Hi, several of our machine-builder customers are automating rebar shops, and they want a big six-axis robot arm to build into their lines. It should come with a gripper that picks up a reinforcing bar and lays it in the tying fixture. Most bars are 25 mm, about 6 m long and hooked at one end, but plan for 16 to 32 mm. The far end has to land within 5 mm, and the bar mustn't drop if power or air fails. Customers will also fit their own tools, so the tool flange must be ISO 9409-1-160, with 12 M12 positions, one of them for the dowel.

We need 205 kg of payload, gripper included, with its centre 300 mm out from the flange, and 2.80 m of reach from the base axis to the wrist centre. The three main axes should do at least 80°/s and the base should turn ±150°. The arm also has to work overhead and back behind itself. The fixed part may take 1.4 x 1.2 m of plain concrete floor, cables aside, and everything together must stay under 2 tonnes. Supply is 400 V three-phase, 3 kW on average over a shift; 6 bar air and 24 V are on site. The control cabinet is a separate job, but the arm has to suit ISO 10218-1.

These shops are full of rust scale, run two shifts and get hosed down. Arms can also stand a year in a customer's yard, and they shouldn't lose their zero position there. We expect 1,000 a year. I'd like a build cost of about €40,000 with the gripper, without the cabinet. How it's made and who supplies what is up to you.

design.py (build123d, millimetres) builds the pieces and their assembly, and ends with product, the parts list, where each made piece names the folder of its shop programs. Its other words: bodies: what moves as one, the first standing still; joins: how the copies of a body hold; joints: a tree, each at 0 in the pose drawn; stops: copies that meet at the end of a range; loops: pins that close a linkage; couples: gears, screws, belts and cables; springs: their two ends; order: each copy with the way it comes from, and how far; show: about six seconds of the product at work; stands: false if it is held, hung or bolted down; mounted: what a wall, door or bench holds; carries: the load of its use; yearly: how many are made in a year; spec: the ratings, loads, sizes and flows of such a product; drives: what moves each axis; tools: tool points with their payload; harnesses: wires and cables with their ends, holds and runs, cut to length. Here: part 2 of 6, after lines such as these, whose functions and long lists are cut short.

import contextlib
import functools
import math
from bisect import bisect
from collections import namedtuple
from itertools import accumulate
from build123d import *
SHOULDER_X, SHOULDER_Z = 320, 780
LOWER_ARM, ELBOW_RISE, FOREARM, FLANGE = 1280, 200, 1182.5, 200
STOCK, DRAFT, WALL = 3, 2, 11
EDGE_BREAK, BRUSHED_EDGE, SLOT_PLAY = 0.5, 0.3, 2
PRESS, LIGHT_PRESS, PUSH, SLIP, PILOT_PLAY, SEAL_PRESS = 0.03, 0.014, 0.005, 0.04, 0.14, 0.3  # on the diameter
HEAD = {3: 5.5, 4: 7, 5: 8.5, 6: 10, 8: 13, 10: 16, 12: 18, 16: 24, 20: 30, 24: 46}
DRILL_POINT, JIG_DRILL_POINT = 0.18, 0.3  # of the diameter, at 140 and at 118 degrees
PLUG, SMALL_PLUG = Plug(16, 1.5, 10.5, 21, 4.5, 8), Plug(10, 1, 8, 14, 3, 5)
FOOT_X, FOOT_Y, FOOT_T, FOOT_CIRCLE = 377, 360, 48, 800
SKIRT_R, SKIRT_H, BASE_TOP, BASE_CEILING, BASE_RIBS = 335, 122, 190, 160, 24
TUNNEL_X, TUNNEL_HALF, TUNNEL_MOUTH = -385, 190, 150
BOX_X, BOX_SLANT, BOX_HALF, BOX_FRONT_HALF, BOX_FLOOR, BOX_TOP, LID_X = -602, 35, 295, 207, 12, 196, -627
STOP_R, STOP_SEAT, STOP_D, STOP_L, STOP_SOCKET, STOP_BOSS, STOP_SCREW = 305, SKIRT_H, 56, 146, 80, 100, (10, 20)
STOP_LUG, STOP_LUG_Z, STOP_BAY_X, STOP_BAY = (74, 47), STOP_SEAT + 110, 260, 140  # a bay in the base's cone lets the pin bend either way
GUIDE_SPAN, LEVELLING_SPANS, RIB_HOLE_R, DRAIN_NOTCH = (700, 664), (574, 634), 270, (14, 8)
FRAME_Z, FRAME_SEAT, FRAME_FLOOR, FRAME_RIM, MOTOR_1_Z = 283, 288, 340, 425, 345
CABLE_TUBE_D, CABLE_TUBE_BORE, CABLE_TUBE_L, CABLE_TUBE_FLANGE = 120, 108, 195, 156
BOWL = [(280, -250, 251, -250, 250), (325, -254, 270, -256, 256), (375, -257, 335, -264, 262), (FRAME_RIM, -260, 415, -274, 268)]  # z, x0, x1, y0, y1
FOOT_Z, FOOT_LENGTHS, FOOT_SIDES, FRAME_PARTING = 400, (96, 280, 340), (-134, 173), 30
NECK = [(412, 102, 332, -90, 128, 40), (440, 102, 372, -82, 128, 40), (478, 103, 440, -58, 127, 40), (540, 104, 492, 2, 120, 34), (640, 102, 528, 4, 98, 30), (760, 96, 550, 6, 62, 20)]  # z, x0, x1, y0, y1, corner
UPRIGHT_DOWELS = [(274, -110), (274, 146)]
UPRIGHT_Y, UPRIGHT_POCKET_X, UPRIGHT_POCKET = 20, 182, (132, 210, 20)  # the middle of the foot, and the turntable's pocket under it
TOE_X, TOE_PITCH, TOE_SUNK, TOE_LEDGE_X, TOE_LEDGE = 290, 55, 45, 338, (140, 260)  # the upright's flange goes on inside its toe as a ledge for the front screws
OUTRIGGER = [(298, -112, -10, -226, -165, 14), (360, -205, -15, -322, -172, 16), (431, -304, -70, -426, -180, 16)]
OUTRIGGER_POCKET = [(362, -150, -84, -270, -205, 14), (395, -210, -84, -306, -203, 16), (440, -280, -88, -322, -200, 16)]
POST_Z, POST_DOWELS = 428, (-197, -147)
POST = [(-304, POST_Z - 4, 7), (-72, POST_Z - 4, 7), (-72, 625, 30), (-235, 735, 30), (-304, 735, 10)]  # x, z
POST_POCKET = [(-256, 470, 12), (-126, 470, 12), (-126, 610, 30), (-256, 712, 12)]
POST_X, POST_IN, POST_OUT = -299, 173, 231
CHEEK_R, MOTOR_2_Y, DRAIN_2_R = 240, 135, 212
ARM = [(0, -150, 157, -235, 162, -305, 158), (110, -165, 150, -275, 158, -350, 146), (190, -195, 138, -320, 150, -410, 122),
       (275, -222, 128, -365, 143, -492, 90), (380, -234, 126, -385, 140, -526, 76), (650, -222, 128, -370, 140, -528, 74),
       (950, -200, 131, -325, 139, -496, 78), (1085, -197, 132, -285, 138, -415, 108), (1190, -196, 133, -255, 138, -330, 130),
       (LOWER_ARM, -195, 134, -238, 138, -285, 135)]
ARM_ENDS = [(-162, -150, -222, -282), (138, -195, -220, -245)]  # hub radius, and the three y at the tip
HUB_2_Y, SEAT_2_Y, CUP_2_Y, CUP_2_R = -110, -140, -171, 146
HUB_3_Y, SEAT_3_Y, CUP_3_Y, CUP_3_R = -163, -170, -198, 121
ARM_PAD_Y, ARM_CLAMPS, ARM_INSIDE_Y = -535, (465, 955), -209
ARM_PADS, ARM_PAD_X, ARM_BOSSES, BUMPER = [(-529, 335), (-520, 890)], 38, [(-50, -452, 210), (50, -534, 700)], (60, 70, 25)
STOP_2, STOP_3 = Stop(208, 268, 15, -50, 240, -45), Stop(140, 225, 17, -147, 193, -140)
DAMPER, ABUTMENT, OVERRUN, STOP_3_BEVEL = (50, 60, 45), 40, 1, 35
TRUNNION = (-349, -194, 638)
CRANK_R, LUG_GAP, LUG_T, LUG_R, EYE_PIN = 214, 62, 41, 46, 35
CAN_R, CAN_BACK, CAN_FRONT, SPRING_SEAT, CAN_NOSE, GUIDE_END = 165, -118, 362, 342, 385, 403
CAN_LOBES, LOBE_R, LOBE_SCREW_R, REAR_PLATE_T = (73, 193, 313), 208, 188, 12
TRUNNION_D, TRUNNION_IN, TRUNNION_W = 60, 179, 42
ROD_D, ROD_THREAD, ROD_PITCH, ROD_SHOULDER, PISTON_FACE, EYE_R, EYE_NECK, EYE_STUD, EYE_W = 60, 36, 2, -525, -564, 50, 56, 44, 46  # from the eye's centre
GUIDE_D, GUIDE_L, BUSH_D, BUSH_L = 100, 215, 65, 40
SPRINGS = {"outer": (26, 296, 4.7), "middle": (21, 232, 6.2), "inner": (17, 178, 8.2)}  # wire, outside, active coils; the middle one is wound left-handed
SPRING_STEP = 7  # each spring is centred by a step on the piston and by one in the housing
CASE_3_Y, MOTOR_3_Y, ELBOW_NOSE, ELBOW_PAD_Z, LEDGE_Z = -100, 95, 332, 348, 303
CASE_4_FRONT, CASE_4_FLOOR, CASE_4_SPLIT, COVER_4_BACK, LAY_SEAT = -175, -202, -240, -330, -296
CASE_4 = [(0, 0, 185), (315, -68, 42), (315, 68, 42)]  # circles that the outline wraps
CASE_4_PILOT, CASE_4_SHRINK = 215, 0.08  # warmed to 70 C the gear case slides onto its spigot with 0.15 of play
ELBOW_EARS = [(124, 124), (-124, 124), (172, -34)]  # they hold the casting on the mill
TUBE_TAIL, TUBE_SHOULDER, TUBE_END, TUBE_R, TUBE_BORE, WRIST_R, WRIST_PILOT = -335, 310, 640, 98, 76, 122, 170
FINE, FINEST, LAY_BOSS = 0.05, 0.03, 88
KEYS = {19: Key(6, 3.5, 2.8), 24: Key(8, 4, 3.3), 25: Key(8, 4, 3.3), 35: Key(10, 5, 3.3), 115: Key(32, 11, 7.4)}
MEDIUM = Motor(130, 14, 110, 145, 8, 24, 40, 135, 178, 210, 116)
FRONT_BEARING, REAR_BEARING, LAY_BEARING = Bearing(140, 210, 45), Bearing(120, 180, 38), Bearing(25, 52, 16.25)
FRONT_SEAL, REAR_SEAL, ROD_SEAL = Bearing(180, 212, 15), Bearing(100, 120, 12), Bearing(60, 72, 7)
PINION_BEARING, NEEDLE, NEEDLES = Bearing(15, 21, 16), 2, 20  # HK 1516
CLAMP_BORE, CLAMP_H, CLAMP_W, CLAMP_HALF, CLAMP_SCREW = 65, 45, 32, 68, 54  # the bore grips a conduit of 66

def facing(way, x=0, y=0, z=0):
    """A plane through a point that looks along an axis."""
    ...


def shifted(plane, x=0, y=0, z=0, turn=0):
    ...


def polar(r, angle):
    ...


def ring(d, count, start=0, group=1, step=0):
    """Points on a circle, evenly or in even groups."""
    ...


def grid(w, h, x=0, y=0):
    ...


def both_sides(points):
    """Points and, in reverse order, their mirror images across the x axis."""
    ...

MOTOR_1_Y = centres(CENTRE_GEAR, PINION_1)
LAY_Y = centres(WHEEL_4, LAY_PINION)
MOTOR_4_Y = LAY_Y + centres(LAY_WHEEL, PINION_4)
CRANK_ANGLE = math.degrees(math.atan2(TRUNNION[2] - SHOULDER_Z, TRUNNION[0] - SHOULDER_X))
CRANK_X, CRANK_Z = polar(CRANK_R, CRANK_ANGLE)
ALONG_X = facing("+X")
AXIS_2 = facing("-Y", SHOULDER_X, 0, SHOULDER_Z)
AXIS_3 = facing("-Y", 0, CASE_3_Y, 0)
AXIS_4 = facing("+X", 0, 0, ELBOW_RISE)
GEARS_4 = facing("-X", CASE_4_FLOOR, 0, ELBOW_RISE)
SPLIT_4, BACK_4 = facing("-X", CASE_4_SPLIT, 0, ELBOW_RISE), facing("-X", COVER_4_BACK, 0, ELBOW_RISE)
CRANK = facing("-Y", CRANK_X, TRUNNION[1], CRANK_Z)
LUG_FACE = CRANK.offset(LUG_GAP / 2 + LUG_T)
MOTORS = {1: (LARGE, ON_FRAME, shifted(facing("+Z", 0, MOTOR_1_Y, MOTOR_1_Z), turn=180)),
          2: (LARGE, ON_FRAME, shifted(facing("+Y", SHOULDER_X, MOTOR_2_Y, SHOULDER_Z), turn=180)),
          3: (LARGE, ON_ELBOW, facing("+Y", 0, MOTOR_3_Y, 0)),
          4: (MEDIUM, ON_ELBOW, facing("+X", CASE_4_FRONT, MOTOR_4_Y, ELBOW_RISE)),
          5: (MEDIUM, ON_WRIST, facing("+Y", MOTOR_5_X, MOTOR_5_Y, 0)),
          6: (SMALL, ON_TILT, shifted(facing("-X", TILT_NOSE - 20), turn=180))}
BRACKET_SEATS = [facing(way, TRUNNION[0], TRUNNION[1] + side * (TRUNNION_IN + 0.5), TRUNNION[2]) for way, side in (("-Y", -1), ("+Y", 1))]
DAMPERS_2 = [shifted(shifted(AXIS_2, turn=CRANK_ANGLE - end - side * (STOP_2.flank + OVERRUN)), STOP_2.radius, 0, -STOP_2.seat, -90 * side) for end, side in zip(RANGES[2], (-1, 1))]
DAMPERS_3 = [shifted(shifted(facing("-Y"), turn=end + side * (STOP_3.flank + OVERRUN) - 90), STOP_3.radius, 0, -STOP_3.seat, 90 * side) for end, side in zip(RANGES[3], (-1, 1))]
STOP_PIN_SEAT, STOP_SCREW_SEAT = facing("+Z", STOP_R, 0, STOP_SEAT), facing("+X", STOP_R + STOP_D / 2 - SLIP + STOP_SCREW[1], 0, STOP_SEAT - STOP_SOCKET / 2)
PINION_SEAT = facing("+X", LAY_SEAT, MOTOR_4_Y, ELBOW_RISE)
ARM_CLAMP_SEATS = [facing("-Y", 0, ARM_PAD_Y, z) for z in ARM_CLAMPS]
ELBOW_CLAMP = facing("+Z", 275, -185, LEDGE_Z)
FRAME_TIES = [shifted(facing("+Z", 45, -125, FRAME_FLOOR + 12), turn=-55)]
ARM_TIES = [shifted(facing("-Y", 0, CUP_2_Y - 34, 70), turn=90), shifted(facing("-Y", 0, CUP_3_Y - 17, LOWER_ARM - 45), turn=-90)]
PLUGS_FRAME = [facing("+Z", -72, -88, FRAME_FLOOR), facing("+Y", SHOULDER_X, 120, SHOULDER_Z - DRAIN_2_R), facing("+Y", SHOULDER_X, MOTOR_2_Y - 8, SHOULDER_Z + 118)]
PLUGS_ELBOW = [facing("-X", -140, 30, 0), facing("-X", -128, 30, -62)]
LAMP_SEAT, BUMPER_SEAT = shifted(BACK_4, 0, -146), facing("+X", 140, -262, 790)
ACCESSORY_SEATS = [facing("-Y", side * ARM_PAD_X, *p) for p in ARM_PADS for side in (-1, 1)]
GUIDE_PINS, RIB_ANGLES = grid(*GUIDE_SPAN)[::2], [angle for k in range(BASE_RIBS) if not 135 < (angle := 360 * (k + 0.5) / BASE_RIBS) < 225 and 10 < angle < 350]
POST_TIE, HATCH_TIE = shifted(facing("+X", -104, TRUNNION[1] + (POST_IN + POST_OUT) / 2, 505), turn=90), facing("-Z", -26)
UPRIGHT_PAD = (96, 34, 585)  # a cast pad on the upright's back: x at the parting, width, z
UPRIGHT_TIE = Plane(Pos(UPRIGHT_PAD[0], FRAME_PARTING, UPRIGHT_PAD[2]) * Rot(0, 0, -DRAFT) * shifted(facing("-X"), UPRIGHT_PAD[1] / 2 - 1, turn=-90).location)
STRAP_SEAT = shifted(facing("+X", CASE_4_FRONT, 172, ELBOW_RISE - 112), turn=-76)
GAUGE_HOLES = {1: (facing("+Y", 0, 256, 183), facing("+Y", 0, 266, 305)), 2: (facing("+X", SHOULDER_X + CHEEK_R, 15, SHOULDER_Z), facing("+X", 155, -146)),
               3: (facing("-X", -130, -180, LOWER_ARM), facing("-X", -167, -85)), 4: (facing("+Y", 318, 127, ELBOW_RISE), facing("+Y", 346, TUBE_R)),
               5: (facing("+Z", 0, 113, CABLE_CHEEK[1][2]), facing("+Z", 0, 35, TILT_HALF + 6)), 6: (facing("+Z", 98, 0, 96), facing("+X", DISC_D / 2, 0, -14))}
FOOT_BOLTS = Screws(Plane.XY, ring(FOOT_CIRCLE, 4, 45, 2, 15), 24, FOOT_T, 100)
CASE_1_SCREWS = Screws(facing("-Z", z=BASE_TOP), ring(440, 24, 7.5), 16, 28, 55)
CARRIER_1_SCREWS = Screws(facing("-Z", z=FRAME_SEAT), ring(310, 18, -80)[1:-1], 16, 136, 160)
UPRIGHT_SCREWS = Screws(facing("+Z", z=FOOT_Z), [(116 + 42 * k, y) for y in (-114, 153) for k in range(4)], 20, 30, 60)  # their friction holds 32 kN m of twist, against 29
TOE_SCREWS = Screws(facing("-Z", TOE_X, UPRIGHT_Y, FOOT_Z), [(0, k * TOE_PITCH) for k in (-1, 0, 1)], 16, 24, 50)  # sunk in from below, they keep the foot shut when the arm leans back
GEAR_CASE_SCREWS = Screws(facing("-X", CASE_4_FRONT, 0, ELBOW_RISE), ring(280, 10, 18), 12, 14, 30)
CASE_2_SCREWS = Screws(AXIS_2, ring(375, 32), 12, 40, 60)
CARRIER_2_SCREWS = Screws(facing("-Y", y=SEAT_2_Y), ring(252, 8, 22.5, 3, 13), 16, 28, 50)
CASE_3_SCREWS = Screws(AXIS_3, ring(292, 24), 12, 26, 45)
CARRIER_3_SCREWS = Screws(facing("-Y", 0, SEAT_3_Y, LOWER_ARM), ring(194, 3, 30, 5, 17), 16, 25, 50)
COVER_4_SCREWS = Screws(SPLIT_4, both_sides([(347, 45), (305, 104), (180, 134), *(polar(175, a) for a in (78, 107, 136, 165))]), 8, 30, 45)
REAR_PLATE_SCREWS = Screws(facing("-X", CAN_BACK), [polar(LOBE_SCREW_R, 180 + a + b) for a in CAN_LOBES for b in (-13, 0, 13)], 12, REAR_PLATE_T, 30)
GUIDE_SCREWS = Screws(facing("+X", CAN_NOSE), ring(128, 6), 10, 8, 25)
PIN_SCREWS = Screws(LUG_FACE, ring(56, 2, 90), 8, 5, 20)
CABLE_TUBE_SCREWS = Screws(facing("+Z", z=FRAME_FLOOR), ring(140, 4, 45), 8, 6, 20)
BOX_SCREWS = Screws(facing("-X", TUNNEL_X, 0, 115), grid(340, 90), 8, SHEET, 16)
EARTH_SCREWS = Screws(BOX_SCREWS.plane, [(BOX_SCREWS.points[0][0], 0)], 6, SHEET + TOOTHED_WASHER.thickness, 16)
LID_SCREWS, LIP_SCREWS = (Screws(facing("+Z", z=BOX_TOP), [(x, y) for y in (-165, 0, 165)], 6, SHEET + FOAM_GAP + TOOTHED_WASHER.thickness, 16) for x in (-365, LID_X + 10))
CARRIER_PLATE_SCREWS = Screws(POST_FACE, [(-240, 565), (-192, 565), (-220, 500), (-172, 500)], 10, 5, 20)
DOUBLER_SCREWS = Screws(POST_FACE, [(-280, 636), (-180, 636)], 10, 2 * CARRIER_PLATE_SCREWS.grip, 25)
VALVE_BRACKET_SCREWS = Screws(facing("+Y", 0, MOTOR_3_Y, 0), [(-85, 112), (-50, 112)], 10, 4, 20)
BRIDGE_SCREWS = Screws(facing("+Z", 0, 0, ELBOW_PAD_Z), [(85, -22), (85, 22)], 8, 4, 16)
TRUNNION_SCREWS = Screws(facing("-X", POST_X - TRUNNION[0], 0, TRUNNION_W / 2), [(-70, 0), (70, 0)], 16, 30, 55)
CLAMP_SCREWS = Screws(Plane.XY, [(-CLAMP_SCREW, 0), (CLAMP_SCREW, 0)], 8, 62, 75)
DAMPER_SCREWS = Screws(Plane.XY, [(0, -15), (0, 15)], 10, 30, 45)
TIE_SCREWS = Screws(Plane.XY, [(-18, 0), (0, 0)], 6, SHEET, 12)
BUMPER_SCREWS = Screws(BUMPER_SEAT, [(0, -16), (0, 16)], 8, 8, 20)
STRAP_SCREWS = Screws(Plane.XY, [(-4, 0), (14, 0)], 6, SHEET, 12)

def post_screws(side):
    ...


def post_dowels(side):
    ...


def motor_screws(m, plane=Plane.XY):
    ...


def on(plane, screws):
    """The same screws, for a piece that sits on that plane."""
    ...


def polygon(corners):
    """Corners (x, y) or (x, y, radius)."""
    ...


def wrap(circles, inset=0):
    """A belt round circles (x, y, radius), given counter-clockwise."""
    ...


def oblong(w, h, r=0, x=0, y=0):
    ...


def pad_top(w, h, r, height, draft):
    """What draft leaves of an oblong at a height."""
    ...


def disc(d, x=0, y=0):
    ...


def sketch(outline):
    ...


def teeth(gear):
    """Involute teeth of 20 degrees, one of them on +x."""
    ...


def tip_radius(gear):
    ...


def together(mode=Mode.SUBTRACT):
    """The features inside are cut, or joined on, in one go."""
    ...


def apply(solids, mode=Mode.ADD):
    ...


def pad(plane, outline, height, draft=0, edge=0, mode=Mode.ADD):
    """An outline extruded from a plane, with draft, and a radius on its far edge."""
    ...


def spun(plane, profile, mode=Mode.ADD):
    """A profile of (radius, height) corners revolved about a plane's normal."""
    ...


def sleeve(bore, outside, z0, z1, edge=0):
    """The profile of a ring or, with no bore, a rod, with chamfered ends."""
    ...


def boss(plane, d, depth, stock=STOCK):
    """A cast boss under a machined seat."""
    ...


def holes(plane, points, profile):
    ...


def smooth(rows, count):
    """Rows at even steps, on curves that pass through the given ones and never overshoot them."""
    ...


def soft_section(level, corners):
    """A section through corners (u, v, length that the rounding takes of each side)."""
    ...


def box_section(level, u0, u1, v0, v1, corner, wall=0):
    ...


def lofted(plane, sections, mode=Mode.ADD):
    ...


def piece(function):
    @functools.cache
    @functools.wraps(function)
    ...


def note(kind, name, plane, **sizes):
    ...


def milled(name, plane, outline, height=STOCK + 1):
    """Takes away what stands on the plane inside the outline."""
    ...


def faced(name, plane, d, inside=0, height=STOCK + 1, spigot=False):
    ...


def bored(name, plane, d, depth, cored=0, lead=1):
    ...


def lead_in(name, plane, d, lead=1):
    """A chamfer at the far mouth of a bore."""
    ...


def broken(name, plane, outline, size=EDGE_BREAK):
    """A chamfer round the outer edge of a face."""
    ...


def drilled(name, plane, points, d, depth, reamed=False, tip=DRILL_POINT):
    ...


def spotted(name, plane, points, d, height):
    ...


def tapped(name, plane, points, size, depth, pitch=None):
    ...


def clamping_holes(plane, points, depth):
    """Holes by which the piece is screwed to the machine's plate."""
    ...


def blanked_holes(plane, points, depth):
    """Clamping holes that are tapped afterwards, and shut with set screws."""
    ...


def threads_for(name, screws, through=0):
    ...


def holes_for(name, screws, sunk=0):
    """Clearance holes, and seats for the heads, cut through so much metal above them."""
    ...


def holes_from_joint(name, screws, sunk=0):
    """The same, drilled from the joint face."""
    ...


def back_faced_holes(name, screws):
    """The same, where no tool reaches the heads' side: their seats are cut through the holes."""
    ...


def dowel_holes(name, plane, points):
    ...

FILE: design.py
def dowel_slot(name, seat, d, depth):
    floor, outline = seat.offset(-depth), oblong(d + SLOT_PLAY, d, d / 2)
    note("slot", f"{name}, slot", floor, outline=outline, d=d)
    pad(floor, outline, depth, mode=Mode.SUBTRACT)


def hole_and_slot(name, plane, points, d=12, depth=18):
    """For two dowels that stand in the other piece: a reamed hole at the first, and at the second a slot that points at it."""
    first, second = points
    drilled(name, plane, [first], d, depth, True)
    turn = math.degrees(math.atan2(second[1] - first[1], second[0] - first[0]))
    dowel_slot(name, shifted(plane, *second, turn=turn), d, depth)


def gauge_holes(*seats):
    for seat in seats:
        drilled("gauge hole", seat, [(0, 0)], 6, 9, True)


def oil_ports(seats, depth):
    for seat in seats:
        spotted("oil port", seat, [(0, 0)], 24, 14)
        tapped("oil port", seat, [(0, 0)], PLUG.size, depth, PLUG.pitch)


def hobbed(gear, start):
    note("hobbed", "teeth", Plane.XY, gear=gear, start=start)
    gaps = Face(sketch(disc(2 * tip_radius(gear) + 2)).outer_wire(), [sketch(teeth(gear)).outer_wire()])
    extrude(Plane.XY.offset(start) * gaps, gear.width, dir=(0, 0, 1), mode=Mode.SUBTRACT)


def keywayed(bore, start, end, count=1):
    key = KEYS[bore]
    reach = bore / 2 + key.outside
    note("keyway", "keyway", Plane.XY, width=key.width, reach=reach, start=start, end=end, count=count)
    pad(Plane.XY.offset(start), oblong(count * reach, key.width, 0, reach - count * reach / 2), end - start, mode=Mode.SUBTRACT)


Panel = namedtuple("Panel", "corners windows flanges", defaults=((), ()))
Flange = namedtuple("Flange", "start end angle panel")  # on an edge that runs counter-clockwise; the panel's x runs back along it from its end


def folded(plane, panel, thickness, radius):
    """Bent sheet: a panel whose underside lies on the plane, and the flanges that hang on it."""
    note("folded", "sheet", plane, panel=panel, thickness=thickness, radius=radius)

    def lay(place, leaf):
        face = Face(sketch(polygon(leaf.corners)).outer_wire(), [sketch(window).outer_wire() for window in leaf.windows])
        apply([place * Solid.extrude(face, (0, 0, thickness))])
        for start, end, angle, child in leaf.flanges:
            edge = place * Pos(*end) * Rot(0, 0, math.degrees(math.atan2(start[1] - end[1], start[0] - end[0])))
            length, pivot = math.dist(start, end), thickness + radius if angle > 0 else -radius
            section = Plane.XZ * sketch(oblong(length, thickness, 0, length / 2, thickness / 2))
            apply([edge * Solid.revolve(section, abs(angle), Axis((0, 0, pivot), (angle, 0, 0)))])
            lay(edge * Pos(0, 0, pivot) * Rot(angle, 0, 0) * Pos(0, 0, -pivot), child)

    lay(plane.location, panel)


def brushed(sheet, thickness):
    """A blank too large for the tumbler is brushed on both sides, which breaks the edges of its outline."""
    normals = {}
    for face in sheet.faces():
        for edge in face.outer_wire().edges():
            normals.setdefault(edge, []).append(face.normal_at(edge @ 0.5))
    chamfer([edge for edge, pair in normals.items() if len(pair) == 2 and abs(pair[0].dot(pair[1])) < 0.01 and abs(edge.length - thickness) > 1e-4], BRUSHED_EDGE)


def leaf(width, length, r=0, windows=(), then=None):
    """A rectangular flange; then: the angle and panel of a further one on its far edge."""
    return Panel([(0, 0), (width, 0), (width, length, r), (0, length, r)], windows, [Flange((width, length), (0, length), *then)] if then else ())


# ================================================================ base
def wedge(side, width, draft):
    """A rib: its side view (x, z), its width at the foot, and the draft of its flanks."""
    foot = side[0][1]
    with BuildPart(mode=Mode.PRIVATE) as rib:
        extrude(Plane.XZ * sketch(polygon(side)), width, both=True)
        for way in (1, -1):
            split(bisect_by=Plane((0, way * width / 2, foot), z_dir=(0, way * math.cos(math.radians(draft)), math.sin(math.radians(draft)))), keep=Keep.BOTTOM)
        fillet([e for e in rib.edges() if e.center().Z > foot + 1 and e.center().X > side[0][0] + 1 and abs(e.center().Y) > 1], 4)
    return rib.part


@functools.cache
def base_skin():
    sole = facing("+Z", z=-STOCK)
    with BuildPart() as skin:
        spun(Plane.XY, [(0, -STOCK), (SKIRT_R + 2, -STOCK), (SKIRT_R - 2, SKIRT_H, 14), (256, 176, 10), (254, BASE_TOP + STOCK), (0, BASE_TOP + STOCK)])
        with together(Mode.ADD):
            rib = wedge([(240, SKIRT_H), (320, SKIRT_H), (290, BASE_TOP - 3, 8), (240, BASE_TOP - 3)], 42, 5)
            apply([Rot(0, 0, angle) * rib for angle in RIB_ANGLES])
            for sx, sy in grid(2, 2):
                foot = [(150, 200), (200, 150), (FOOT_X, 186, 16), (FOOT_X, FOOT_Y, 22), (186, FOOT_Y, 16)]
                pad(sole, polygon([(sx * p[0], sy * p[1], *p[2:]) for p in foot][::int(sx * sy)]), FOOT_T + 2 * STOCK, DRAFT, 5)
                for x, y, angle, reach in ((168, 250, 74, 104), (262, 172, 12, 106)):  # gussets on both sides of each foot
                    turn = math.degrees(math.atan2(sy * polar(1, angle)[1], sx * polar(1, angle)[0]))
                    apply([Pos(sx * x, sy * y) * Rot(0, 0, turn) * wedge([(0, -STOCK), (reach, -STOCK), (reach - 5, 86, 10), (24, SKIRT_H + 10, 10), (0, SKIRT_H + 10)], 34, 3)])
            pad(sole, oblong(190, 2 * TUNNEL_HALF + 12, 18, TUNNEL_X + 95 - 10), BOX_TOP + 2 * STOCK, DRAFT, 4)
            pad(sole, wrap([(STOP_R, 0, STOP_BOSS / 2 + 6), (250, 0, STOP_BOSS / 2 + 16)]), STOP_SEAT + 2 * STOCK, DRAFT, 2)
        pad(facing("-X", TUNNEL_X, 0, 100), oblong(430, 240, 12), 12, mode=Mode.SUBTRACT)
        pad(STOP_PIN_SEAT.offset(STOCK), oblong(2 * (STOP_R - STOP_BAY_X), STOP_BAY, 12), BASE_TOP - STOP_SEAT, -DRAFT, mode=Mode.SUBTRACT)
        pad(facing("-Z", STOP_R, 0, STOP_SEAT + STOCK), disc(STOP_D - 2 * STOCK), STOP_SOCKET, DRAFT, 3, Mode.SUBTRACT)
    return skin.part


BASE_CLAMPING = ring(716, 4, 45)


@functools.cache
def base_room():
    with BuildPart() as room:
        for x, y in BASE_CLAMPING:  # reliefs in the sole
            pad(facing("-Z", z=7), wrap([(x, y, 22), (0.8 * x, 0.8 * y, 22)]), 50, DRAFT)
        spun(Plane.XY, [(0, -50), (296, -50), (300, 18), (322, 38, 10), (319, 112, 10), (245, BASE_CEILING, 10), (191, BASE_CEILING), (189, 235), (0, 235)])
        pad(facing("-X", -200, 0, 92), oblong(2 * TUNNEL_MOUTH, 134, 20), 240)
        pad(facing("-Z", STOP_R, 0, BASE_TOP), oblong(2 * (STOP_R - STOP_BAY_X + 16), STOP_BAY + 32, 26), BASE_TOP - STOP_SEAT + WALL, DRAFT, 10, Mode.SUBTRACT)
        pad(facing("-Z", STOP_R, 0, STOP_SEAT), disc(STOP_BOSS), STOP_SOCKET + 16, DRAFT, 10, Mode.SUBTRACT)
    return room.part


@piece
def make_base():
    with BuildPart() as base:
        add(base_skin())
        add(base_room(), mode=Mode.SUBTRACT)
        with together():
            faced("sole", facing("-Z"), 2 * SKIRT_R + 14, 580)
            for x, y in grid(530, 530):
                milled("foot", facing("-Z", x, y), oblong(260, 260, 12))
            milled("sole of the cable tunnel", facing("-Z", -330), oblong(130, 300, 12))
            milled("sole of the stop boss", facing("-Z", SKIRT_R), oblong(70, 130, 12))
            milled("drain notch", facing("-Z", 0, 20 - SKIRT_R, DRAIN_NOTCH[1]), oblong(DRAIN_NOTCH[0], 70, 6), DRAIN_NOTCH[1] + 1)
            holes_from_joint("reducer screws", CASE_1_SCREWS, 4)
            faced("reducer seat", facing("+Z", z=BASE_TOP), 514, 360, 12)
            bored("reducer pilot", facing("+Z", z=BASE_TOP), 390, 32, 378)
            holes_from_joint("foot bolts", FOOT_BOLTS, 5)
            drilled("guide pins", facing("-Z"), grid(*GUIDE_SPAN), 16.5, FOOT_T + 5)
            tapped("levelling holes", facing("-Z"), [p for span in LEVELLING_SPANS for p in grid(span, GUIDE_SPAN[1])], 12, FOOT_T + 8)
            faced("stop pin seat", STOP_PIN_SEAT, STOP_D + 20)
            bored("stop pin socket", STOP_PIN_SEAT, STOP_D, STOP_SOCKET)
            tapped("stop screw", STOP_SCREW_SEAT.offset(6), [(0, 0)], STOP_SCREW[0], STOP_SCREW[1] + 11)
            gauge_holes(GAUGE_HOLES[1][0])
            milled("lid seat", LID_SCREWS.plane, oblong(100, 440, 12, -378))
            threads_for("lid screws", LID_SCREWS._replace(points=LID_SCREWS.points[:3]))
            threads_for("box screws", BOX_SCREWS)
            threads_for("earth screw", EARTH_SCREWS)
            tapped("holes for further stops", facing("+Z", z=BASE_TOP - 3), [polar(RIB_HOLE_R, angle) for angle in RIB_ANGLES], 10, 18)
            clamping_holes(facing("+Z", z=FOOT_T + STOCK), BASE_CLAMPING, FOOT_T + 4)
    return base.part


# ================================================================ frame
# The mills reach 200 below a piece's top, so the frame is screwed together from turntable, upright and two posts
def bowl_section(z, x0, x1, y0, y1, wall=0):
    return Wire([Edge.make_ellipse((x1 - x0) / 2 - wall, (y1 - y0) / 2 - wall, facing("+Z", (x0 + x1) / 2, (y0 + y1) / 2, z))])


@functools.cache
def turntable_skin():
    with BuildPart() as skin:
        lofted(Plane.XY, [bowl_section(*row) for row in BOWL])
        with together(Mode.ADD):
            lofted(Plane.XY, [box_section(*row) for row in OUTRIGGER])
            pad(facing("+Z", -170, -14, FRAME_RIM - 10), oblong(144, 108, 14), POST_Z + STOCK - FRAME_RIM + 10)
            pad(facing("+Z", 0, MOTOR_1_Y, FRAME_Z + 9), oblong(192, 192, 24), MOTOR_1_Z - FRAME_Z)
            pad(facing("+Z", z=FRAME_Z + 4), polygon(both_sides([(-230, 72), (-STOP_R - 41, 33, 14)])), FRAME_FLOOR - FRAME_Z, edge=10)
        pad(facing("-Z", -STOP_R, 0, FRAME_Z + 6), oblong(*STOP_LUG, 10), FRAME_Z + 6 - STOP_LUG_Z, DRAFT, 3)
    return skin.part


@functools.cache
def turntable_room():
    with BuildPart() as room:
        lofted(Plane.XY, [bowl_section(z, *row[1:], 15) for z, row in zip((FRAME_FLOOR, 388, FRAME_RIM + 14), BOWL[1:])])
        pad(facing("+Z", -4, MOTOR_1_Y, MOTOR_1_Z + STOCK), oblong(204, 216, 12), 92)
        with together():
            pad(facing("+Z", z=300), foot_outline(2), FOOT_Z + STOCK - 300)
            pad(facing("+Z", -190, -14, 300), oblong(188, 112, 14), 150)
            pad(facing("+Z", -190, -270, 300), oblong(250, 170, 20), 150)
            pad(FRAME_TIES[0].offset(-20), oblong(60, 34, 10, -6), 20 + STOCK)
            pad(MOTORS[1][2].offset(-20), oblong(184, 178, 12), 20 + STOCK)
        with together(Mode.ADD):
            lofted(Plane.XY, [box_section(*row) for row in OUTRIGGER_POCKET])
            pad(facing("-Z", UPRIGHT_POCKET_X, UPRIGHT_Y, FOOT_Z + 10), oblong(*UPRIGHT_POCKET), 72, DRAFT, 8)
            pad(facing("-Z", -170, 0, POST_Z + 10), oblong(112, 48, 14), 90, DRAFT, 8)
            spun(Plane.XY, [(0, 240), (135, 240), (137, 322, 3), (56, 322), (56, 400), (0, 400)])
        spun(facing("+Z", 0, MOTOR_1_Y), [(0, 240), (46, 240), (49, 400), (0, 400)])
    return room.part


def foot_outline(more=0):
    (x0, x1, x2), (y0, y1) = FOOT_LENGTHS, FOOT_SIDES
    return polygon([(x0 - more, y0 - more, 14), (x1 + more, y0 - more, 20), (x2 + more, y0 + 68, 30), (x2 + more, y1 - 86, 30), (x1 + more, y1 + more, 20), (x0 - more, y1 + more, 14)])


@piece
def make_turntable():
    under = facing("-Z", z=FRAME_Z)
    with BuildPart() as table:
        add(turntable_skin())
        add(turntable_room(), mode=Mode.SUBTRACT)
        with together():
            faced("underside", under, 520, 250)
            bored("reducer pilot", under, 452, FRAME_SEAT - FRAME_Z, 260)
            threads_for("reducer 1 screws", CARRIER_1_SCREWS)
            gauge_holes(GAUGE_HOLES[1][1])
            bored("cable tube", CABLE_TUBE_SCREWS.plane, CABLE_TUBE_D, 20, 110)
            threads_for("cable tube screws", CABLE_TUBE_SCREWS, 18)
            motor_seat(1)
            milled("seat of the upright", UPRIGHT_SCREWS.plane, foot_outline(9), 30)
            threads_for("upright screws", UPRIGHT_SCREWS)
            holes_for("toe screws", TOE_SCREWS, TOE_SUNK)
            dowel_holes("upright dowels", UPRIGHT_SCREWS.plane, UPRIGHT_DOWELS)
            for side, y in ((-1, -300), (1, -14)):
                milled("post seat", facing("+Z", -187, y, POST_Z), oblong(260, 200 - 70 * side, 12))
                threads_for("post screws", post_screws(side))
                dowel_holes("post dowels", facing("+Z", z=POST_Z), post_dowels(side))
            tie_seats(FRAME_TIES)
            oil_ports(PLUGS_FRAME[:1], 24)
            clamping_holes(CABLE_TUBE_SCREWS.plane, CABLE_TUBE_SCREWS.points, 22)
    return table.part


def neck_section(z, x0, x1, y0, y1, corner, wall=0):
    """Its flanks lean from the parting line for draft."""
    x0, x1, y0, y1, lean = x0 + wall, x1 - 1.4 * wall, y0 + 1.4 * wall, y1 - wall, math.tan(math.radians(DRAFT))
    if wall:
        return box_section(z, x0, x1, y0, y1, corner - wall / 2)
    a, b = lean * (FRAME_PARTING - y0), lean * (y1 - FRAME_PARTING)
    return soft_section(z, [(x0 + a, y0, corner), (x1 - a, y0, corner), (x1, FRAME_PARTING, 1), (x1 - b, y1, corner), (x0 + b, y1, corner), (x0, FRAME_PARTING, 1)])


@functools.cache
def frame_skin():
    cheek = [(0, -STOCK), (CHEEK_R - 1.5, -STOCK, 6), (CHEEK_R, FRAME_PARTING), (CHEEK_R - 2, 72, 24), (150, MOTOR_2_Y - 8, 30), (128, MOTOR_2_Y - 6, 4), (126, MOTOR_2_Y + STOCK), (0, MOTOR_2_Y + STOCK)]
    with BuildPart() as skin:
        lofted(Plane.XY, [neck_section(*row) for row in smooth(NECK, 10)])
        spun(facing("+Y", SHOULDER_X, 0, SHOULDER_Z), cheek)
        with together(Mode.ADD):
            pad(UPRIGHT_SCREWS.plane.offset(-STOCK), foot_outline(), UPRIGHT_SCREWS.grip + 2 * STOCK, edge=3)
            for seat in DAMPERS_2:
                pad(seat.offset(STOP_2.seat - FRAME_PARTING), oblong(DAMPER[0] + ABUTMENT + 14, 70, 10, ABUTMENT / 2), FRAME_PARTING - STOP_2.seat + STOCK, DRAFT, 2)
            boss(PLUGS_FRAME[1], 34, 25)
            x, width, z = UPRIGHT_PAD
            pad(facing("+Y", x, FRAME_PARTING, z), oblong(18, 60, 4, 9, 6), width, DRAFT, 2)
        for seat in DAMPERS_2:
            abutment(seat)
    return skin.part


@functools.cache
def frame_room():
    with BuildPart() as room:
        lofted(Plane.XY, [neck_section(*row, 15) for row in smooth([(FOOT_Z - 40, *NECK[0][1:]), *NECK[:-1]], 10)])
        pad(facing("+Z", TOE_LEDGE_X, UPRIGHT_Y, FOOT_Z - STOCK), oblong(*TOE_LEDGE), UPRIGHT_SCREWS.grip + 2 * STOCK, DRAFT, 8, mode=Mode.SUBTRACT)
        spun(AXIS_2, sleeve(0, 2 * CHEEK_R - 8, -160, 60), Mode.SUBTRACT)
        pad(DAMPERS_2[0].offset(-34), oblong(DAMPER[0] + ABUTMENT + 22, 78, 14, ABUTMENT / 2), 60, mode=Mode.SUBTRACT)
        spun(facing("+Y", SHOULDER_X, 0, SHOULDER_Z), [(0, -70), (159, -70), (161, 32), (221, 34, 6), (221, 64, 12), (148, 106, 10), (54, 106), (52, 180), (0, 180)])
    return room.part


@piece
def make_frame():
    sole = facing("-Z", z=FOOT_Z)
    with BuildPart() as frame:
        add(frame_skin())
        add(frame_room(), mode=Mode.SUBTRACT)
        with together():
            faced("reducer 2 seat", AXIS_2, 416, 310, -STOP_2.seat + STOCK + 1)
            bored("reducer 2 pilot", AXIS_2, 330, 28, 320)
            threads_for("reducer 2 screws", CASE_2_SCREWS)
            for seat in DAMPERS_2:
                damper_seat(seat)
            motor_seat(2)
            oil_ports(PLUGS_FRAME[1:], 26)
            drilled("oil way", PLUGS_FRAME[1], [(0, 0)], 12, 62)
            milled("sole", shifted(sole, 222, -20), oblong(280, 340, 12))
            back_faced_holes("foot screws", UPRIGHT_SCREWS)
            threads_for("toe screws", TOE_SCREWS, UPRIGHT_SCREWS.grip + STOCK)
            hole_and_slot("dowels", sole, [(x, -y) for x, y in UPRIGHT_DOWELS])
            gauge_holes(GAUGE_HOLES[2][0])
            threads_for("cable bracket screws", on(UPRIGHT_TIE, TIE_SCREWS))
    return frame.part


@functools.cache
def post_casting(side):
    """Side -1 is the right post, which carries the hoses; its outer face lies on the parting."""
    outer, inward = facing("+Y" if side < 0 else "-Y", y=TRUNNION[1] + side * POST_OUT), POST_OUT - POST_IN
    foot = POST_Z + post_screws(side).grip + STOCK

    def seen(corners):
        return polygon([(min(x, -72 if side < 0 else -100), side * z, r) for x, z, r in corners][::side])

    with BuildPart() as post:
        pad(outer, seen(POST), inward, 1.5, 4)
        pad(outer, seen([(-262, POST_Z - 5, 5), (-104, POST_Z - 5, 5), (-104, foot, 2), (-262, foot, 5)]), inward + 42)
        pad(Plane(outer.origin + outer.z_dir * 25, outer.x_dir, outer.z_dir), seen(POST_POCKET), inward - 24, -3, mode=Mode.SUBTRACT)
    return post.part


def post_features(side):
    screws = on(BRACKET_SEATS[side > 0], TRUNNION_SCREWS)
    add(post_casting(side))
    milled("foot", facing("-Z", -187, TRUNNION[1] + side * (POST_OUT - 50), POST_Z), oblong(260, 120, 6), 8)
    back_faced_holes("foot screws", post_screws(side))
    hole_and_slot("dowels", facing("-Z", z=POST_Z), [(x, -y) for x, y in post_dowels(side)])
    milled("trunnion bracket seat", screws.plane, oblong(460, 90, 6), 8)
    threads_for("trunnion bracket screws", screws)


@piece
def make_right_post():
    with BuildPart() as post:
        post_features(-1)
        for joint in (CARRIER_PLATE_SCREWS, DOUBLER_SCREWS):
            threads_for("hose carrier screws", joint)
    return post.part


@piece
def make_left_post():
    with BuildPart() as post:
        post_features(1)
        milled("cable bracket seat", POST_TIE, oblong(72, 90, 12, -6), 6)
        threads_for("cable bracket screws", on(POST_TIE, TIE_SCREWS))
    return post.part


def motor_seat(axis):
    m, _, seat = MOTORS[axis]
    milled(f"motor {axis} seat", seat, oblong(m.side + 8, m.side + 8, 12))
    bored(f"motor {axis} pilot", seat, m.pilot, 8, m.pilot - 20)
    threads_for(f"motor {axis} screws", motor_screws(m, seat))


def abutment(seat):
    pad(seat, oblong(ABUTMENT + STOCK + 2, DAMPER[1] - 6, 5, (DAMPER[0] + ABUTMENT - STOCK) / 2), DAMPER[2], 1.5, 3)


def damper_seat(seat):
    milled("damper seat", seat, oblong(DAMPER[0] + 24, DAMPER[1] + 36, 12, -12), DAMPER[2] + 1)
    threads_for("damper screws", on(seat, DAMPER_SCREWS))


def tie_seats(seats):
    for seat in seats:
        milled("cable bracket seat", seat, oblong(72, 46, 12, -6))
        threads_for("cable bracket screws", on(seat, TIE_SCREWS))


def clamp_seat(seat):
    milled("hose clamp seat", seat, oblong(2 * CLAMP_HALF + 24, CLAMP_W + 24, 12))
    threads_for("hose clamp screws", on(seat, CLAMP_SCREWS))


# ================================================================ lower arm
HUB_2_R, HUB_3_R, CLAMP_PAD, CLAMP_PAD_H = 155, 130, (2 * CLAMP_HALF + 6, CLAMP_W + 12, 12), 48


def arm_section(z, y_in, w_in, y_crease, w_crease, y_out, w_out):
    """Six sides with a soft crease; the inner and outer faces lean from the parting line for draft."""
    lean = math.tan(math.radians(DRAFT))
    half = [(w_out, y_out + lean * w_out, 13), (w_crease, y_crease, 20), (w_in, y_in - lean * w_in, 24)]
    return soft_section(z, [(0, y_out, 2), *half, (0, y_in, 2), *((-u, v, r) for u, v, r in reversed(half))])


def arm_rows():
    """The rows of the arm, closed at each end by a half round hub."""
    ends = []
    for row, (r, *tip) in zip((ARM[0], ARM[-1]), ARM_ENDS):
        ends.append([])
        for angle in (12, 24, 36, 48, 60, 70, 78, 84):
            across, along = polar(1, angle)
            sizes = [v for k in range(3) for v in (row[1 + 2 * k] + (tip[k] - row[1 + 2 * k]) * along, row[2 + 2 * k] * across)]
            ends[-1].append((row[0] + r * along, *sizes))
    return [*reversed(ends[0]), *ARM, *ends[1]]


def stop_lug(stop, height, bevel=0):
    """It lies toward +x of its axis, and each flank is parallel to the damper that it meets."""
    across, along = polar(1, stop.flank)
    with BuildPart(mode=Mode.PRIVATE) as lug:
        extrude(sketch(polygon(both_sides([(r, (r * along - DAMPER[0] / 2) / across) for r in (stop.outer, stop.inner)]))), height, dir=(0, 0, 1))
        if bevel:
            chamfer(lug.edges().group_by(Axis.Z)[-1].sort_by(Axis.X)[-1], bevel)
        fillet([e for e in lug.edges() if e.center().Z > 1], 4)
    return lug.part


@functools.cache
def arm_skin():
    with BuildPart() as skin:
        lofted(Plane.XY, [arm_section(*row) for row in smooth(arm_rows(), 44)])
        spun(facing("+Y"), [(0, -186), (HUB_2_R, -186), (HUB_2_R, HUB_2_Y + STOCK, 3), (0, HUB_2_Y + STOCK)])
        spun(facing("+Y", z=LOWER_ARM), [(0, -214), (HUB_3_R, -214), (HUB_3_R, HUB_3_Y + STOCK, 3), (0, HUB_3_Y + STOCK)])
        lug = wrap([(0, 0, LUG_R), (105, -62, 20), (95, 112, 20)])
        for start in (LUG_GAP / 2 - STOCK, -LUG_GAP / 2 - LUG_T):
            pad(CRANK.offset(start), lug, LUG_T + STOCK, edge=6 * (start > 0))
        for seat in ARM_CLAMP_SEATS:
            pad(seat.offset(-CLAMP_PAD_H), oblong(*CLAMP_PAD), CLAMP_PAD_H + STOCK, DRAFT, 2)
        for seat in ACCESSORY_SEATS:
            pad(seat.offset(-39), oblong(26, 56, 12), 39, DRAFT, 3)
        for p in ARM_BOSSES:
            boss(facing("-Y", *p), 28, 40, 0)
        pad(facing("-X", -120, -330, 1040), oblong(22, 54, 8), 22, DRAFT, 3)
        pad(BUMPER_SEAT.offset(-15), oblong(BUMPER[0] + 6, BUMPER[1] + 6, 12), 15, DRAFT, 2)
        for stop, root, z, angle, bevel in ((STOP_2, TRUNNION[1] + LUG_GAP / 2 + 2, 0, -CRANK_ANGLE, 0), (STOP_3, ARM_INSIDE_Y, LOWER_ARM, 90, STOP_3_BEVEL)):
            add(shifted(facing("+Y", 0, root, z), turn=angle).location * stop_lug(stop, stop.top - root, bevel))
    return skin.part


@functools.cache
def arm_room():
    rows, inner = smooth(ARM, 26), []
    for before, (z, y_in, w_in, y_crease, w_crease, y_out, w_out), after in zip(rows[1:], rows[2:], rows[3:-1]):
        slant = math.hypot(1, (after[5] - before[5]) / (after[0] - before[0]))
        inner.append(arm_section(z, min(y_in - WALL - 1, -208), w_in - WALL, y_crease, w_crease - WALL, y_out + WALL * slant, w_out - WALL + 3))
    with BuildPart() as room:
        lofted(Plane.XY, inner)
        for z, floor, r, tip, step, depth in ((0, CUP_2_Y, CUP_2_R, -105, 2, 290), (LOWER_ARM, CUP_3_Y, CUP_3_R, 112, 6, 330)):
            pad(facing("+Y", 0, ARM_INSIDE_Y - depth, z), wrap([(0, 0, r), (0, tip, 82)]), depth, edge=step - 1)
            spun(facing("-Y", 0, floor, z), [(0, 0), (r - step, 0, 3), (r - step, 50), (0, 50)])
        for seat in ARM_TIES:
            pad(seat.offset(-40), oblong(60, 34, 10, -6), 40, mode=Mode.SUBTRACT)
        for seat in ARM_CLAMP_SEATS:
            pad(seat.offset(-28), oblong(170, 30, 8), 28, mode=Mode.SUBTRACT)
        pad(facing("-Y", 0, CUP_3_Y, LOWER_ARM - STOP_3.radius + 12), oblong(150, 120, 20), 28, edge=8, mode=Mode.SUBTRACT)  # it backs the stop lug
    return room.part


@functools.cache
def arm_hub_room():
    with BuildPart() as room:
        for z, seat, r, relief in ((0, SEAT_2_Y, 145, 96), (LOWER_ARM, SEAT_3_Y, 115, 70)):
            spun(facing("+Y", 0, seat, z), [(0, -14), (relief - 10, -14, 6), (relief, STOCK), (r - STOCK, STOCK), (r - STOCK, 45), (0, 45)])
    return room.part

@piece
def make_lower_arm():
    with BuildPart() as arm:
        add(arm_skin())
        add(arm_room(), mode=Mode.SUBTRACT)
        add(arm_hub_room(), mode=Mode.SUBTRACT)
        with together():
            for z, hub, seat, d in ((0, HUB_2_Y, SEAT_2_Y, 290), (LOWER_ARM, HUB_3_Y, SEAT_3_Y, 230)):
                faced("hub face", facing("+Y", 0, hub, z), d + 40)
                bored("reducer pilot", facing("+Y", 0, hub, z), d, hub - seat)
            back_faced_holes("reducer 2 screws", CARRIER_2_SCREWS)
            back_faced_holes("reducer 3 screws", CARRIER_3_SCREWS)
            for z, floor in ((0, CUP_2_Y), (LOWER_ARM, CUP_3_Y)):
                clamping_holes(facing("-Y", 0, floor, z), [(-25, 0), (25, 0)], 40)
            gauge_holes(GAUGE_HOLES[2][1], GAUGE_HOLES[3][0])
            milled("slot for the rod eye", facing("-X", CRANK_X + EYE_R + 3, TRUNNION[1], CRANK_Z), oblong(LUG_GAP, 190, 12), EYE_R + LUG_R + 4)
            drilled("eye pin", LUG_FACE, [(0, 0)], EYE_PIN, LUG_GAP + 2 * LUG_T + 4, True, JIG_DRILL_POINT)
            threads_for("eye pin screws", PIN_SCREWS)
            for seat in ARM_CLAMP_SEATS:
                clamp_seat(seat)
            for seat in ACCESSORY_SEATS:
                tapped("accessory holes", seat, [(0, -15), (0, 15)], 8, 10)
            for p in ARM_BOSSES:
                tapped("accessory holes", facing("-Y", *p), [(0, 0)], 8, 10)
            threads_for("bumper screws", BUMPER_SCREWS)
            for seat in ARM_TIES:
                threads_for("cable bracket screws", on(seat, TIE_SCREWS))
        with together():
            for z, hub, r in ((0, HUB_2_Y, HUB_2_R), (LOWER_ARM, HUB_3_Y, HUB_3_R)):
                broken("hub face", facing("+Y", 0, hub, z), disc(2 * r))
            for seat in ARM_CLAMP_SEATS:
                broken("hose clamp seat", seat, pad_top(*CLAMP_PAD, CLAMP_PAD_H, DRAFT))
    return arm.part


# ================================================================ balancer housing
def lobes(inset=0):
    """The three-lobed outline of the balancer's back."""
    corners = [(*polar(r - inset, 180 + a + b), edge) for a in CAN_LOBES for b, r, edge in ((-17, LOBE_R + 6, 24), (17, LOBE_R + 6, 24), (60, CAN_R + 13, 200))]
    return polygon(corners)


@functools.cache
def can_skin():
    with BuildPart() as skin:
        spun(ALONG_X, [(0, CAN_BACK), (CAN_R, CAN_BACK), (CAN_R - 2, CAN_FRONT, 34), (112, CAN_FRONT + 3, 6), (104, CAN_FRONT + 13, 6), (82, CAN_FRONT + 15, 4), (80, CAN_NOSE + STOCK), (0, CAN_NOSE + STOCK)])
        for way in ("-Y", "+Y"):
            end = TRUNNION_IN + TRUNNION_W + STOCK
            spun(facing(way), [(0, 140), (48, 140), (45, TRUNNION_IN + 2), (TRUNNION_D / 2 + STOCK, TRUNNION_IN + STOCK), (TRUNNION_D / 2 + STOCK, end - 1), (0, end)])
        pad(facing("-X", CAN_BACK + 36), lobes(), 36 + STOCK)
    return skin.part


@functools.cache
def can_room():
    steps = [(SPRINGS[name][1] / 2 + 3 - j, SPRING_SEAT + (k + j) * SPRING_STEP, 2) for k, name in enumerate(("middle", "inner")) for j in (0, 1)]
    with BuildPart() as room:
        spun(ALONG_X, [(0, CAN_BACK - 60), (CAN_R - 10, CAN_BACK - 60), (CAN_R - 12, SPRING_SEAT - 30), (CAN_R - 14, SPRING_SEAT, 3), *steps, (46, steps[-1][1]), (46, CAN_NOSE + 60), (0, CAN_NOSE + 60)])
    return room.part


CAN_CLAMPING = facing("+X", CAN_FRONT + 4), ring(240, 2, 90)


@piece
def make_balancer_housing():
    with BuildPart() as can:
        add(can_skin())
        add(can_room(), mode=Mode.SUBTRACT)
        with together():
            faced("back face", REAR_PLATE_SCREWS.plane, 2 * LOBE_R + 24, 270)
            threads_for("rear plate screws", REAR_PLATE_SCREWS)
            faced("nose", GUIDE_SCREWS.plane, 170, 80)
            blanked_holes(*CAN_CLAMPING, 30)
            bored("guide seat", GUIDE_SCREWS.plane, GUIDE_D, CAN_NOSE - SPRING_SEAT + 1, 90)
            threads_for("guide screws", GUIDE_SCREWS)
            for way in ("-Y", "+Y"):
                faced("trunnion end", facing(way).offset(TRUNNION_IN + TRUNNION_W), 76)
                faced("trunnion", facing(way).offset(TRUNNION_IN), 110, TRUNNION_D - 2 * SLIP, TRUNNION_W, True)
    return can.part


# ================================================================ elbow housing
ELBOW_FLANGE_R = 165
DAMPER_BOSS = (36, 30)  # it keeps the upper damper screw's hole out of the oil of axis 4


@functools.cache
def elbow_skin():
    with BuildPart() as skin:
        spun(AXIS_4, [(0, CASE_4_FLOOR - STOCK), (CASE_4_PILOT / 2 + STOCK, CASE_4_FLOOR - STOCK), (CASE_4_PILOT / 2 + STOCK, CASE_4_FRONT - STOCK), (ELBOW_FLANGE_R, CASE_4_FRONT - STOCK), (ELBOW_FLANGE_R, -158, 8), (136, -132, 30), (132, 100), (126, ELBOW_NOSE + STOCK, 8), (0, ELBOW_NOSE + STOCK)])
        spun(facing("+Y"), [(0, CASE_3_Y - STOCK), (166, CASE_3_Y - STOCK, 4), (168, -48, 20), (130, 10, 50), (126, MOTOR_3_Y + STOCK, 6), (0, MOTOR_3_Y + STOCK)])
        web = [(150, -30, 10), (234, -52, 14), (240, 64, 20), (150, 205, 40), (85, 232, 14), (0, 232, 14), (-5, 150, 10)]
        pad(facing("-Y", y=-82), polygon(web), -STOP_3.seat - 82 + STOCK, DRAFT, 2)
        for seat in DAMPERS_3:
            abutment(seat)
        spun(facing("-Y", y=CASE_3_Y - STOCK), sleeve(0, 322, 0, 60), Mode.SUBTRACT)
        pad(facing("+Z", -15, 0, 300), oblong(260, 84, 16), ELBOW_PAD_Z - 300 + STOCK, 5, 2)
        pad(facing("-Y", ELBOW_CLAMP.origin.X, -60, LEDGE_Z), polygon([(-74, STOCK, 2), (-74, -22, 8), (-30, -50, 20), (20, -50, 20), (54, -22, 8), (54, STOCK, 2)]), 110)
        pad(ELBOW_CLAMP.offset(-26), oblong(2 * CLAMP_HALF + 8, CLAMP_W + 12, 10), 26 + STOCK - 1)
        pad(facing("+Y", -68, 55, -100), oblong(76, 60, 14), MOTOR_3_Y - 55 + STOCK - 1)
        for seat in PLUGS_ELBOW:
            boss(seat, 34, 25)
        for y, z in ELBOW_EARS:
            pad(AXIS_4.offset(CASE_4_FRONT + 7), wrap([(y, z, 10), (0.8 * y, 0.8 * z, 15)]), 20, edge=3)
    return skin.part


@functools.cache
def elbow_room():
    with BuildPart() as room:
        spun(AXIS_4, [(0, -255), (84, -255), (84, -156), (122, -135, 15), (113, 225, 15), (98, 250), (98, ELBOW_NOSE + 50), (0, ELBOW_NOSE + 50)])
        spun(facing("+Y"), [(0, -150), (176, -150), (176, -84, 8), (156, -64, 8), (110, -34, 8), (70, -30, 8), (70, 50), (115, 60), (115, 150), (0, 150)], Mode.SUBTRACT)
        pad(shifted(DAMPERS_3[0], *DAMPER_SCREWS.points[1]).reverse(), disc(DAMPER_BOSS[0]), DAMPER_BOSS[1], 10, 3, Mode.SUBTRACT)
    return room.part


@functools.cache
def elbow_oil_room():
    with BuildPart() as room:
        spun(facing("+Y"), [(0, -66), (148, -66, 6), (148, -46, 8), (116, 4, 20), (112, 62, 8), (0, 62)])
        spun(AXIS_4, sleeve(0, 264, -200, 200), Mode.SUBTRACT)
        for seat in PLUGS_ELBOW:
            spun(seat, sleeve(0, 40, -30, 0), Mode.SUBTRACT)
        spun(facing("+Y"), [(0, -170), (126, -170), (126, -76, 4), (96, -48, 6), (52, -46, 6), (52, 150), (0, 150)])
    return room.part


@piece
def make_elbow_housing():
    nose = AXIS_4.offset(ELBOW_NOSE)
    with BuildPart() as elbow:
        add(elbow_skin())
        add(elbow_room(), mode=Mode.SUBTRACT)
        add(elbow_oil_room(), mode=Mode.SUBTRACT)
        with together():
            faced("reducer 3 seat", AXIS_3, 336, 240, CASE_3_Y - STOP_3.seat + DAMPER[2] + 1)
            bored("reducer 3 pilot", AXIS_3, 260, 22, 250)
            threads_for("reducer 3 screws", CASE_3_SCREWS)
            for seat in DAMPERS_3:
                damper_seat(seat)
            motor_seat(3)
            milled("valve bracket seat", VALVE_BRACKET_SCREWS.plane, oblong(110, 70, 12, -68, 115))
            threads_for("valve bracket screws", VALVE_BRACKET_SCREWS)
            faced("spigot end", GEARS_4, CASE_4_PILOT + 16, 150)
            faced("gear case seat", GEAR_CASE_SCREWS.plane, 336, CASE_4_PILOT + CASE_4_SHRINK, CASE_4_FRONT - CASE_4_FLOOR, True)
            threads_for("gear case screws", GEAR_CASE_SCREWS)
            drilled("gear case dowel", GEAR_CASE_SCREWS.plane, [CASE_4_DOWEL], 8, 14, True)
            bored("rear bearing seat", GEARS_4, REAR_BEARING.outside, REAR_BEARING.width, 166)
            faced("nose", nose, 262, 186)
            bored("seal seat", nose, FRONT_SEAL.outside, FRONT_SEAL.width + 1, 194)
            bored("front bearing seat", nose.offset(-FRONT_SEAL.width - 1), FRONT_BEARING.outside, ELBOW_NOSE - TUBE_SHOULDER + FRONT_BEARING.width - FRONT_SEAL.width - 1, 194, 0)
            milled("equipment pad", BRIDGE_SCREWS.plane, oblong(270, 100, 12, -15), 12)
            milled("relief in the pad", BRIDGE_SCREWS.plane.offset(-8), oblong(110, 120, 12, -45), 9)
            threads_for("cable bridge screws", BRIDGE_SCREWS)
            tapped("equipment holes", BRIDGE_SCREWS.plane, grid(150, 44, -45), 12, 16)
            clamp_seat(ELBOW_CLAMP)
            clamping_holes(AXIS_4.offset(CASE_4_FRONT + 27), ELBOW_EARS, 23)
            gauge_holes(GAUGE_HOLES[3][1], GAUGE_HOLES[4][0])
            oil_ports(PLUGS_ELBOW, 16)
            for seat in PLUGS_ELBOW:
                drilled("oil way", seat, [(0, 0)], 10, 40)
        broken("gear case seat", GEAR_CASE_SCREWS.plane, disc(2 * ELBOW_FLANGE_R))
    return elbow.part


def notches(screws, outline):
    """Cast scallops for the screw heads, open toward the edge of a cover."""
    outward = [(sketch(outline).outer_wire().closest_points(p)[0] - Vector(*p)).normalized() for p in screws.points]
    r = HEAD[screws.size] / 2 + 8
    holes(screws.plane.offset(screws.grip + 2), [tuple(Vector(*p) + 6 * o)[:2] for p, o in zip(screws.points, outward)], [(0, 0), (r, 0), (r + 5, 70), (0, 70)])


CASE_4_DOWEL, COVER_4_DOWELS = polar(140, 108), [(-175, 0), (347, 0)]


@functools.cache
def case_4_casting():
    rim = AXIS_4.offset(CASE_4_SPLIT - STOCK)
    with BuildPart() as case:
        pad(rim, wrap(CASE_4), CASE_4_FRONT - CASE_4_SPLIT + STOCK + 2, DRAFT, 10)
        pad(rim, wrap(CASE_4, 20), CASE_4_FLOOR - CASE_4_SPLIT + STOCK - 2, DRAFT, 2, Mode.SUBTRACT)
        pad(rim, disc(CASE_4_PILOT - 5), CASE_4_FRONT - CASE_4_SPLIT - 4, DRAFT, 5, Mode.SUBTRACT)
        pad(shifted(rim, MOTOR_4_Y - 6), disc(66), CASE_4_FRONT - CASE_4_SPLIT - 4, DRAFT, 3, Mode.SUBTRACT)
    return case.part


@piece
def make_gear_case():
    with BuildPart() as case:  # a piece of its own, so that the mill reaches the seats of motors 3 and 4
        add(case_4_casting())
        milled("joint face", SPLIT_4, wrap(CASE_4, -6))
        milled("front face", AXIS_4.offset(CASE_4_FRONT), wrap(CASE_4, -6))
        with together():
            threads_for("gear cover screws", COVER_4_SCREWS)
            drilled("cover dowels", SPLIT_4, COVER_4_DOWELS, 8, 14, True)
            milled("floor", GEARS_4, wrap(CASE_4, 24), 3)
            bored("pilot", GEARS_4, CASE_4_PILOT, CASE_4_FRONT - CASE_4_FLOOR + 2.5, lead=0)
            lead_in("pilot", AXIS_4.offset(CASE_4_FRONT), CASE_4_PILOT)
            holes_for("case screws", GEAR_CASE_SCREWS, 13)
            drilled("case dowel", GEARS_4, [CASE_4_DOWEL], 8, CASE_4_FRONT - CASE_4_FLOOR + 1, True)
            bored("layshaft bearing seat", shifted(GEARS_4, LAY_Y), LAY_BEARING.outside - PRESS, LAY_BEARING.width)
            bored("layshaft relief", shifted(GEARS_4, LAY_Y, 0, -LAY_BEARING.width), 44, 2, lead=0)
            bored("motor 4 pilot", MOTORS[4][2], MEDIUM.pilot, 10)
            threads_for("motor 4 screws", motor_screws(MEDIUM, MOTORS[4][2]))
            threads_for("cable strap screws", on(STRAP_SEAT, STRAP_SCREWS))
    return case.part


@functools.cache
def cover_4_casting():
    depth = CASE_4_SPLIT - COVER_4_BACK
    with BuildPart() as cover:
        pad(SPLIT_4.offset(-STOCK), wrap(CASE_4), depth + STOCK + 2, DRAFT)
        chamfer(cover.faces().sort_by(Axis.X)[0].edges(), 24)
        fillet([e for group in cover.edges().group_by(Axis.X)[:3:2] for e in group], 14)
        pad(SPLIT_4.offset(-STOCK), wrap(CASE_4, 20), 16, DRAFT, 3, Mode.SUBTRACT)
        pad(SPLIT_4, wrap(CASE_4, 27), depth - 17, DRAFT, 10, Mode.SUBTRACT)
        boss(facing("+X", LAY_SEAT, LAY_Y, ELBOW_RISE), LAY_BOSS, 22, 2)
        boss(PINION_SEAT, PINION_BEARING.outside + 19, 22, 2)
        notches(COVER_4_SCREWS, wrap(CASE_4))
    return cover.part
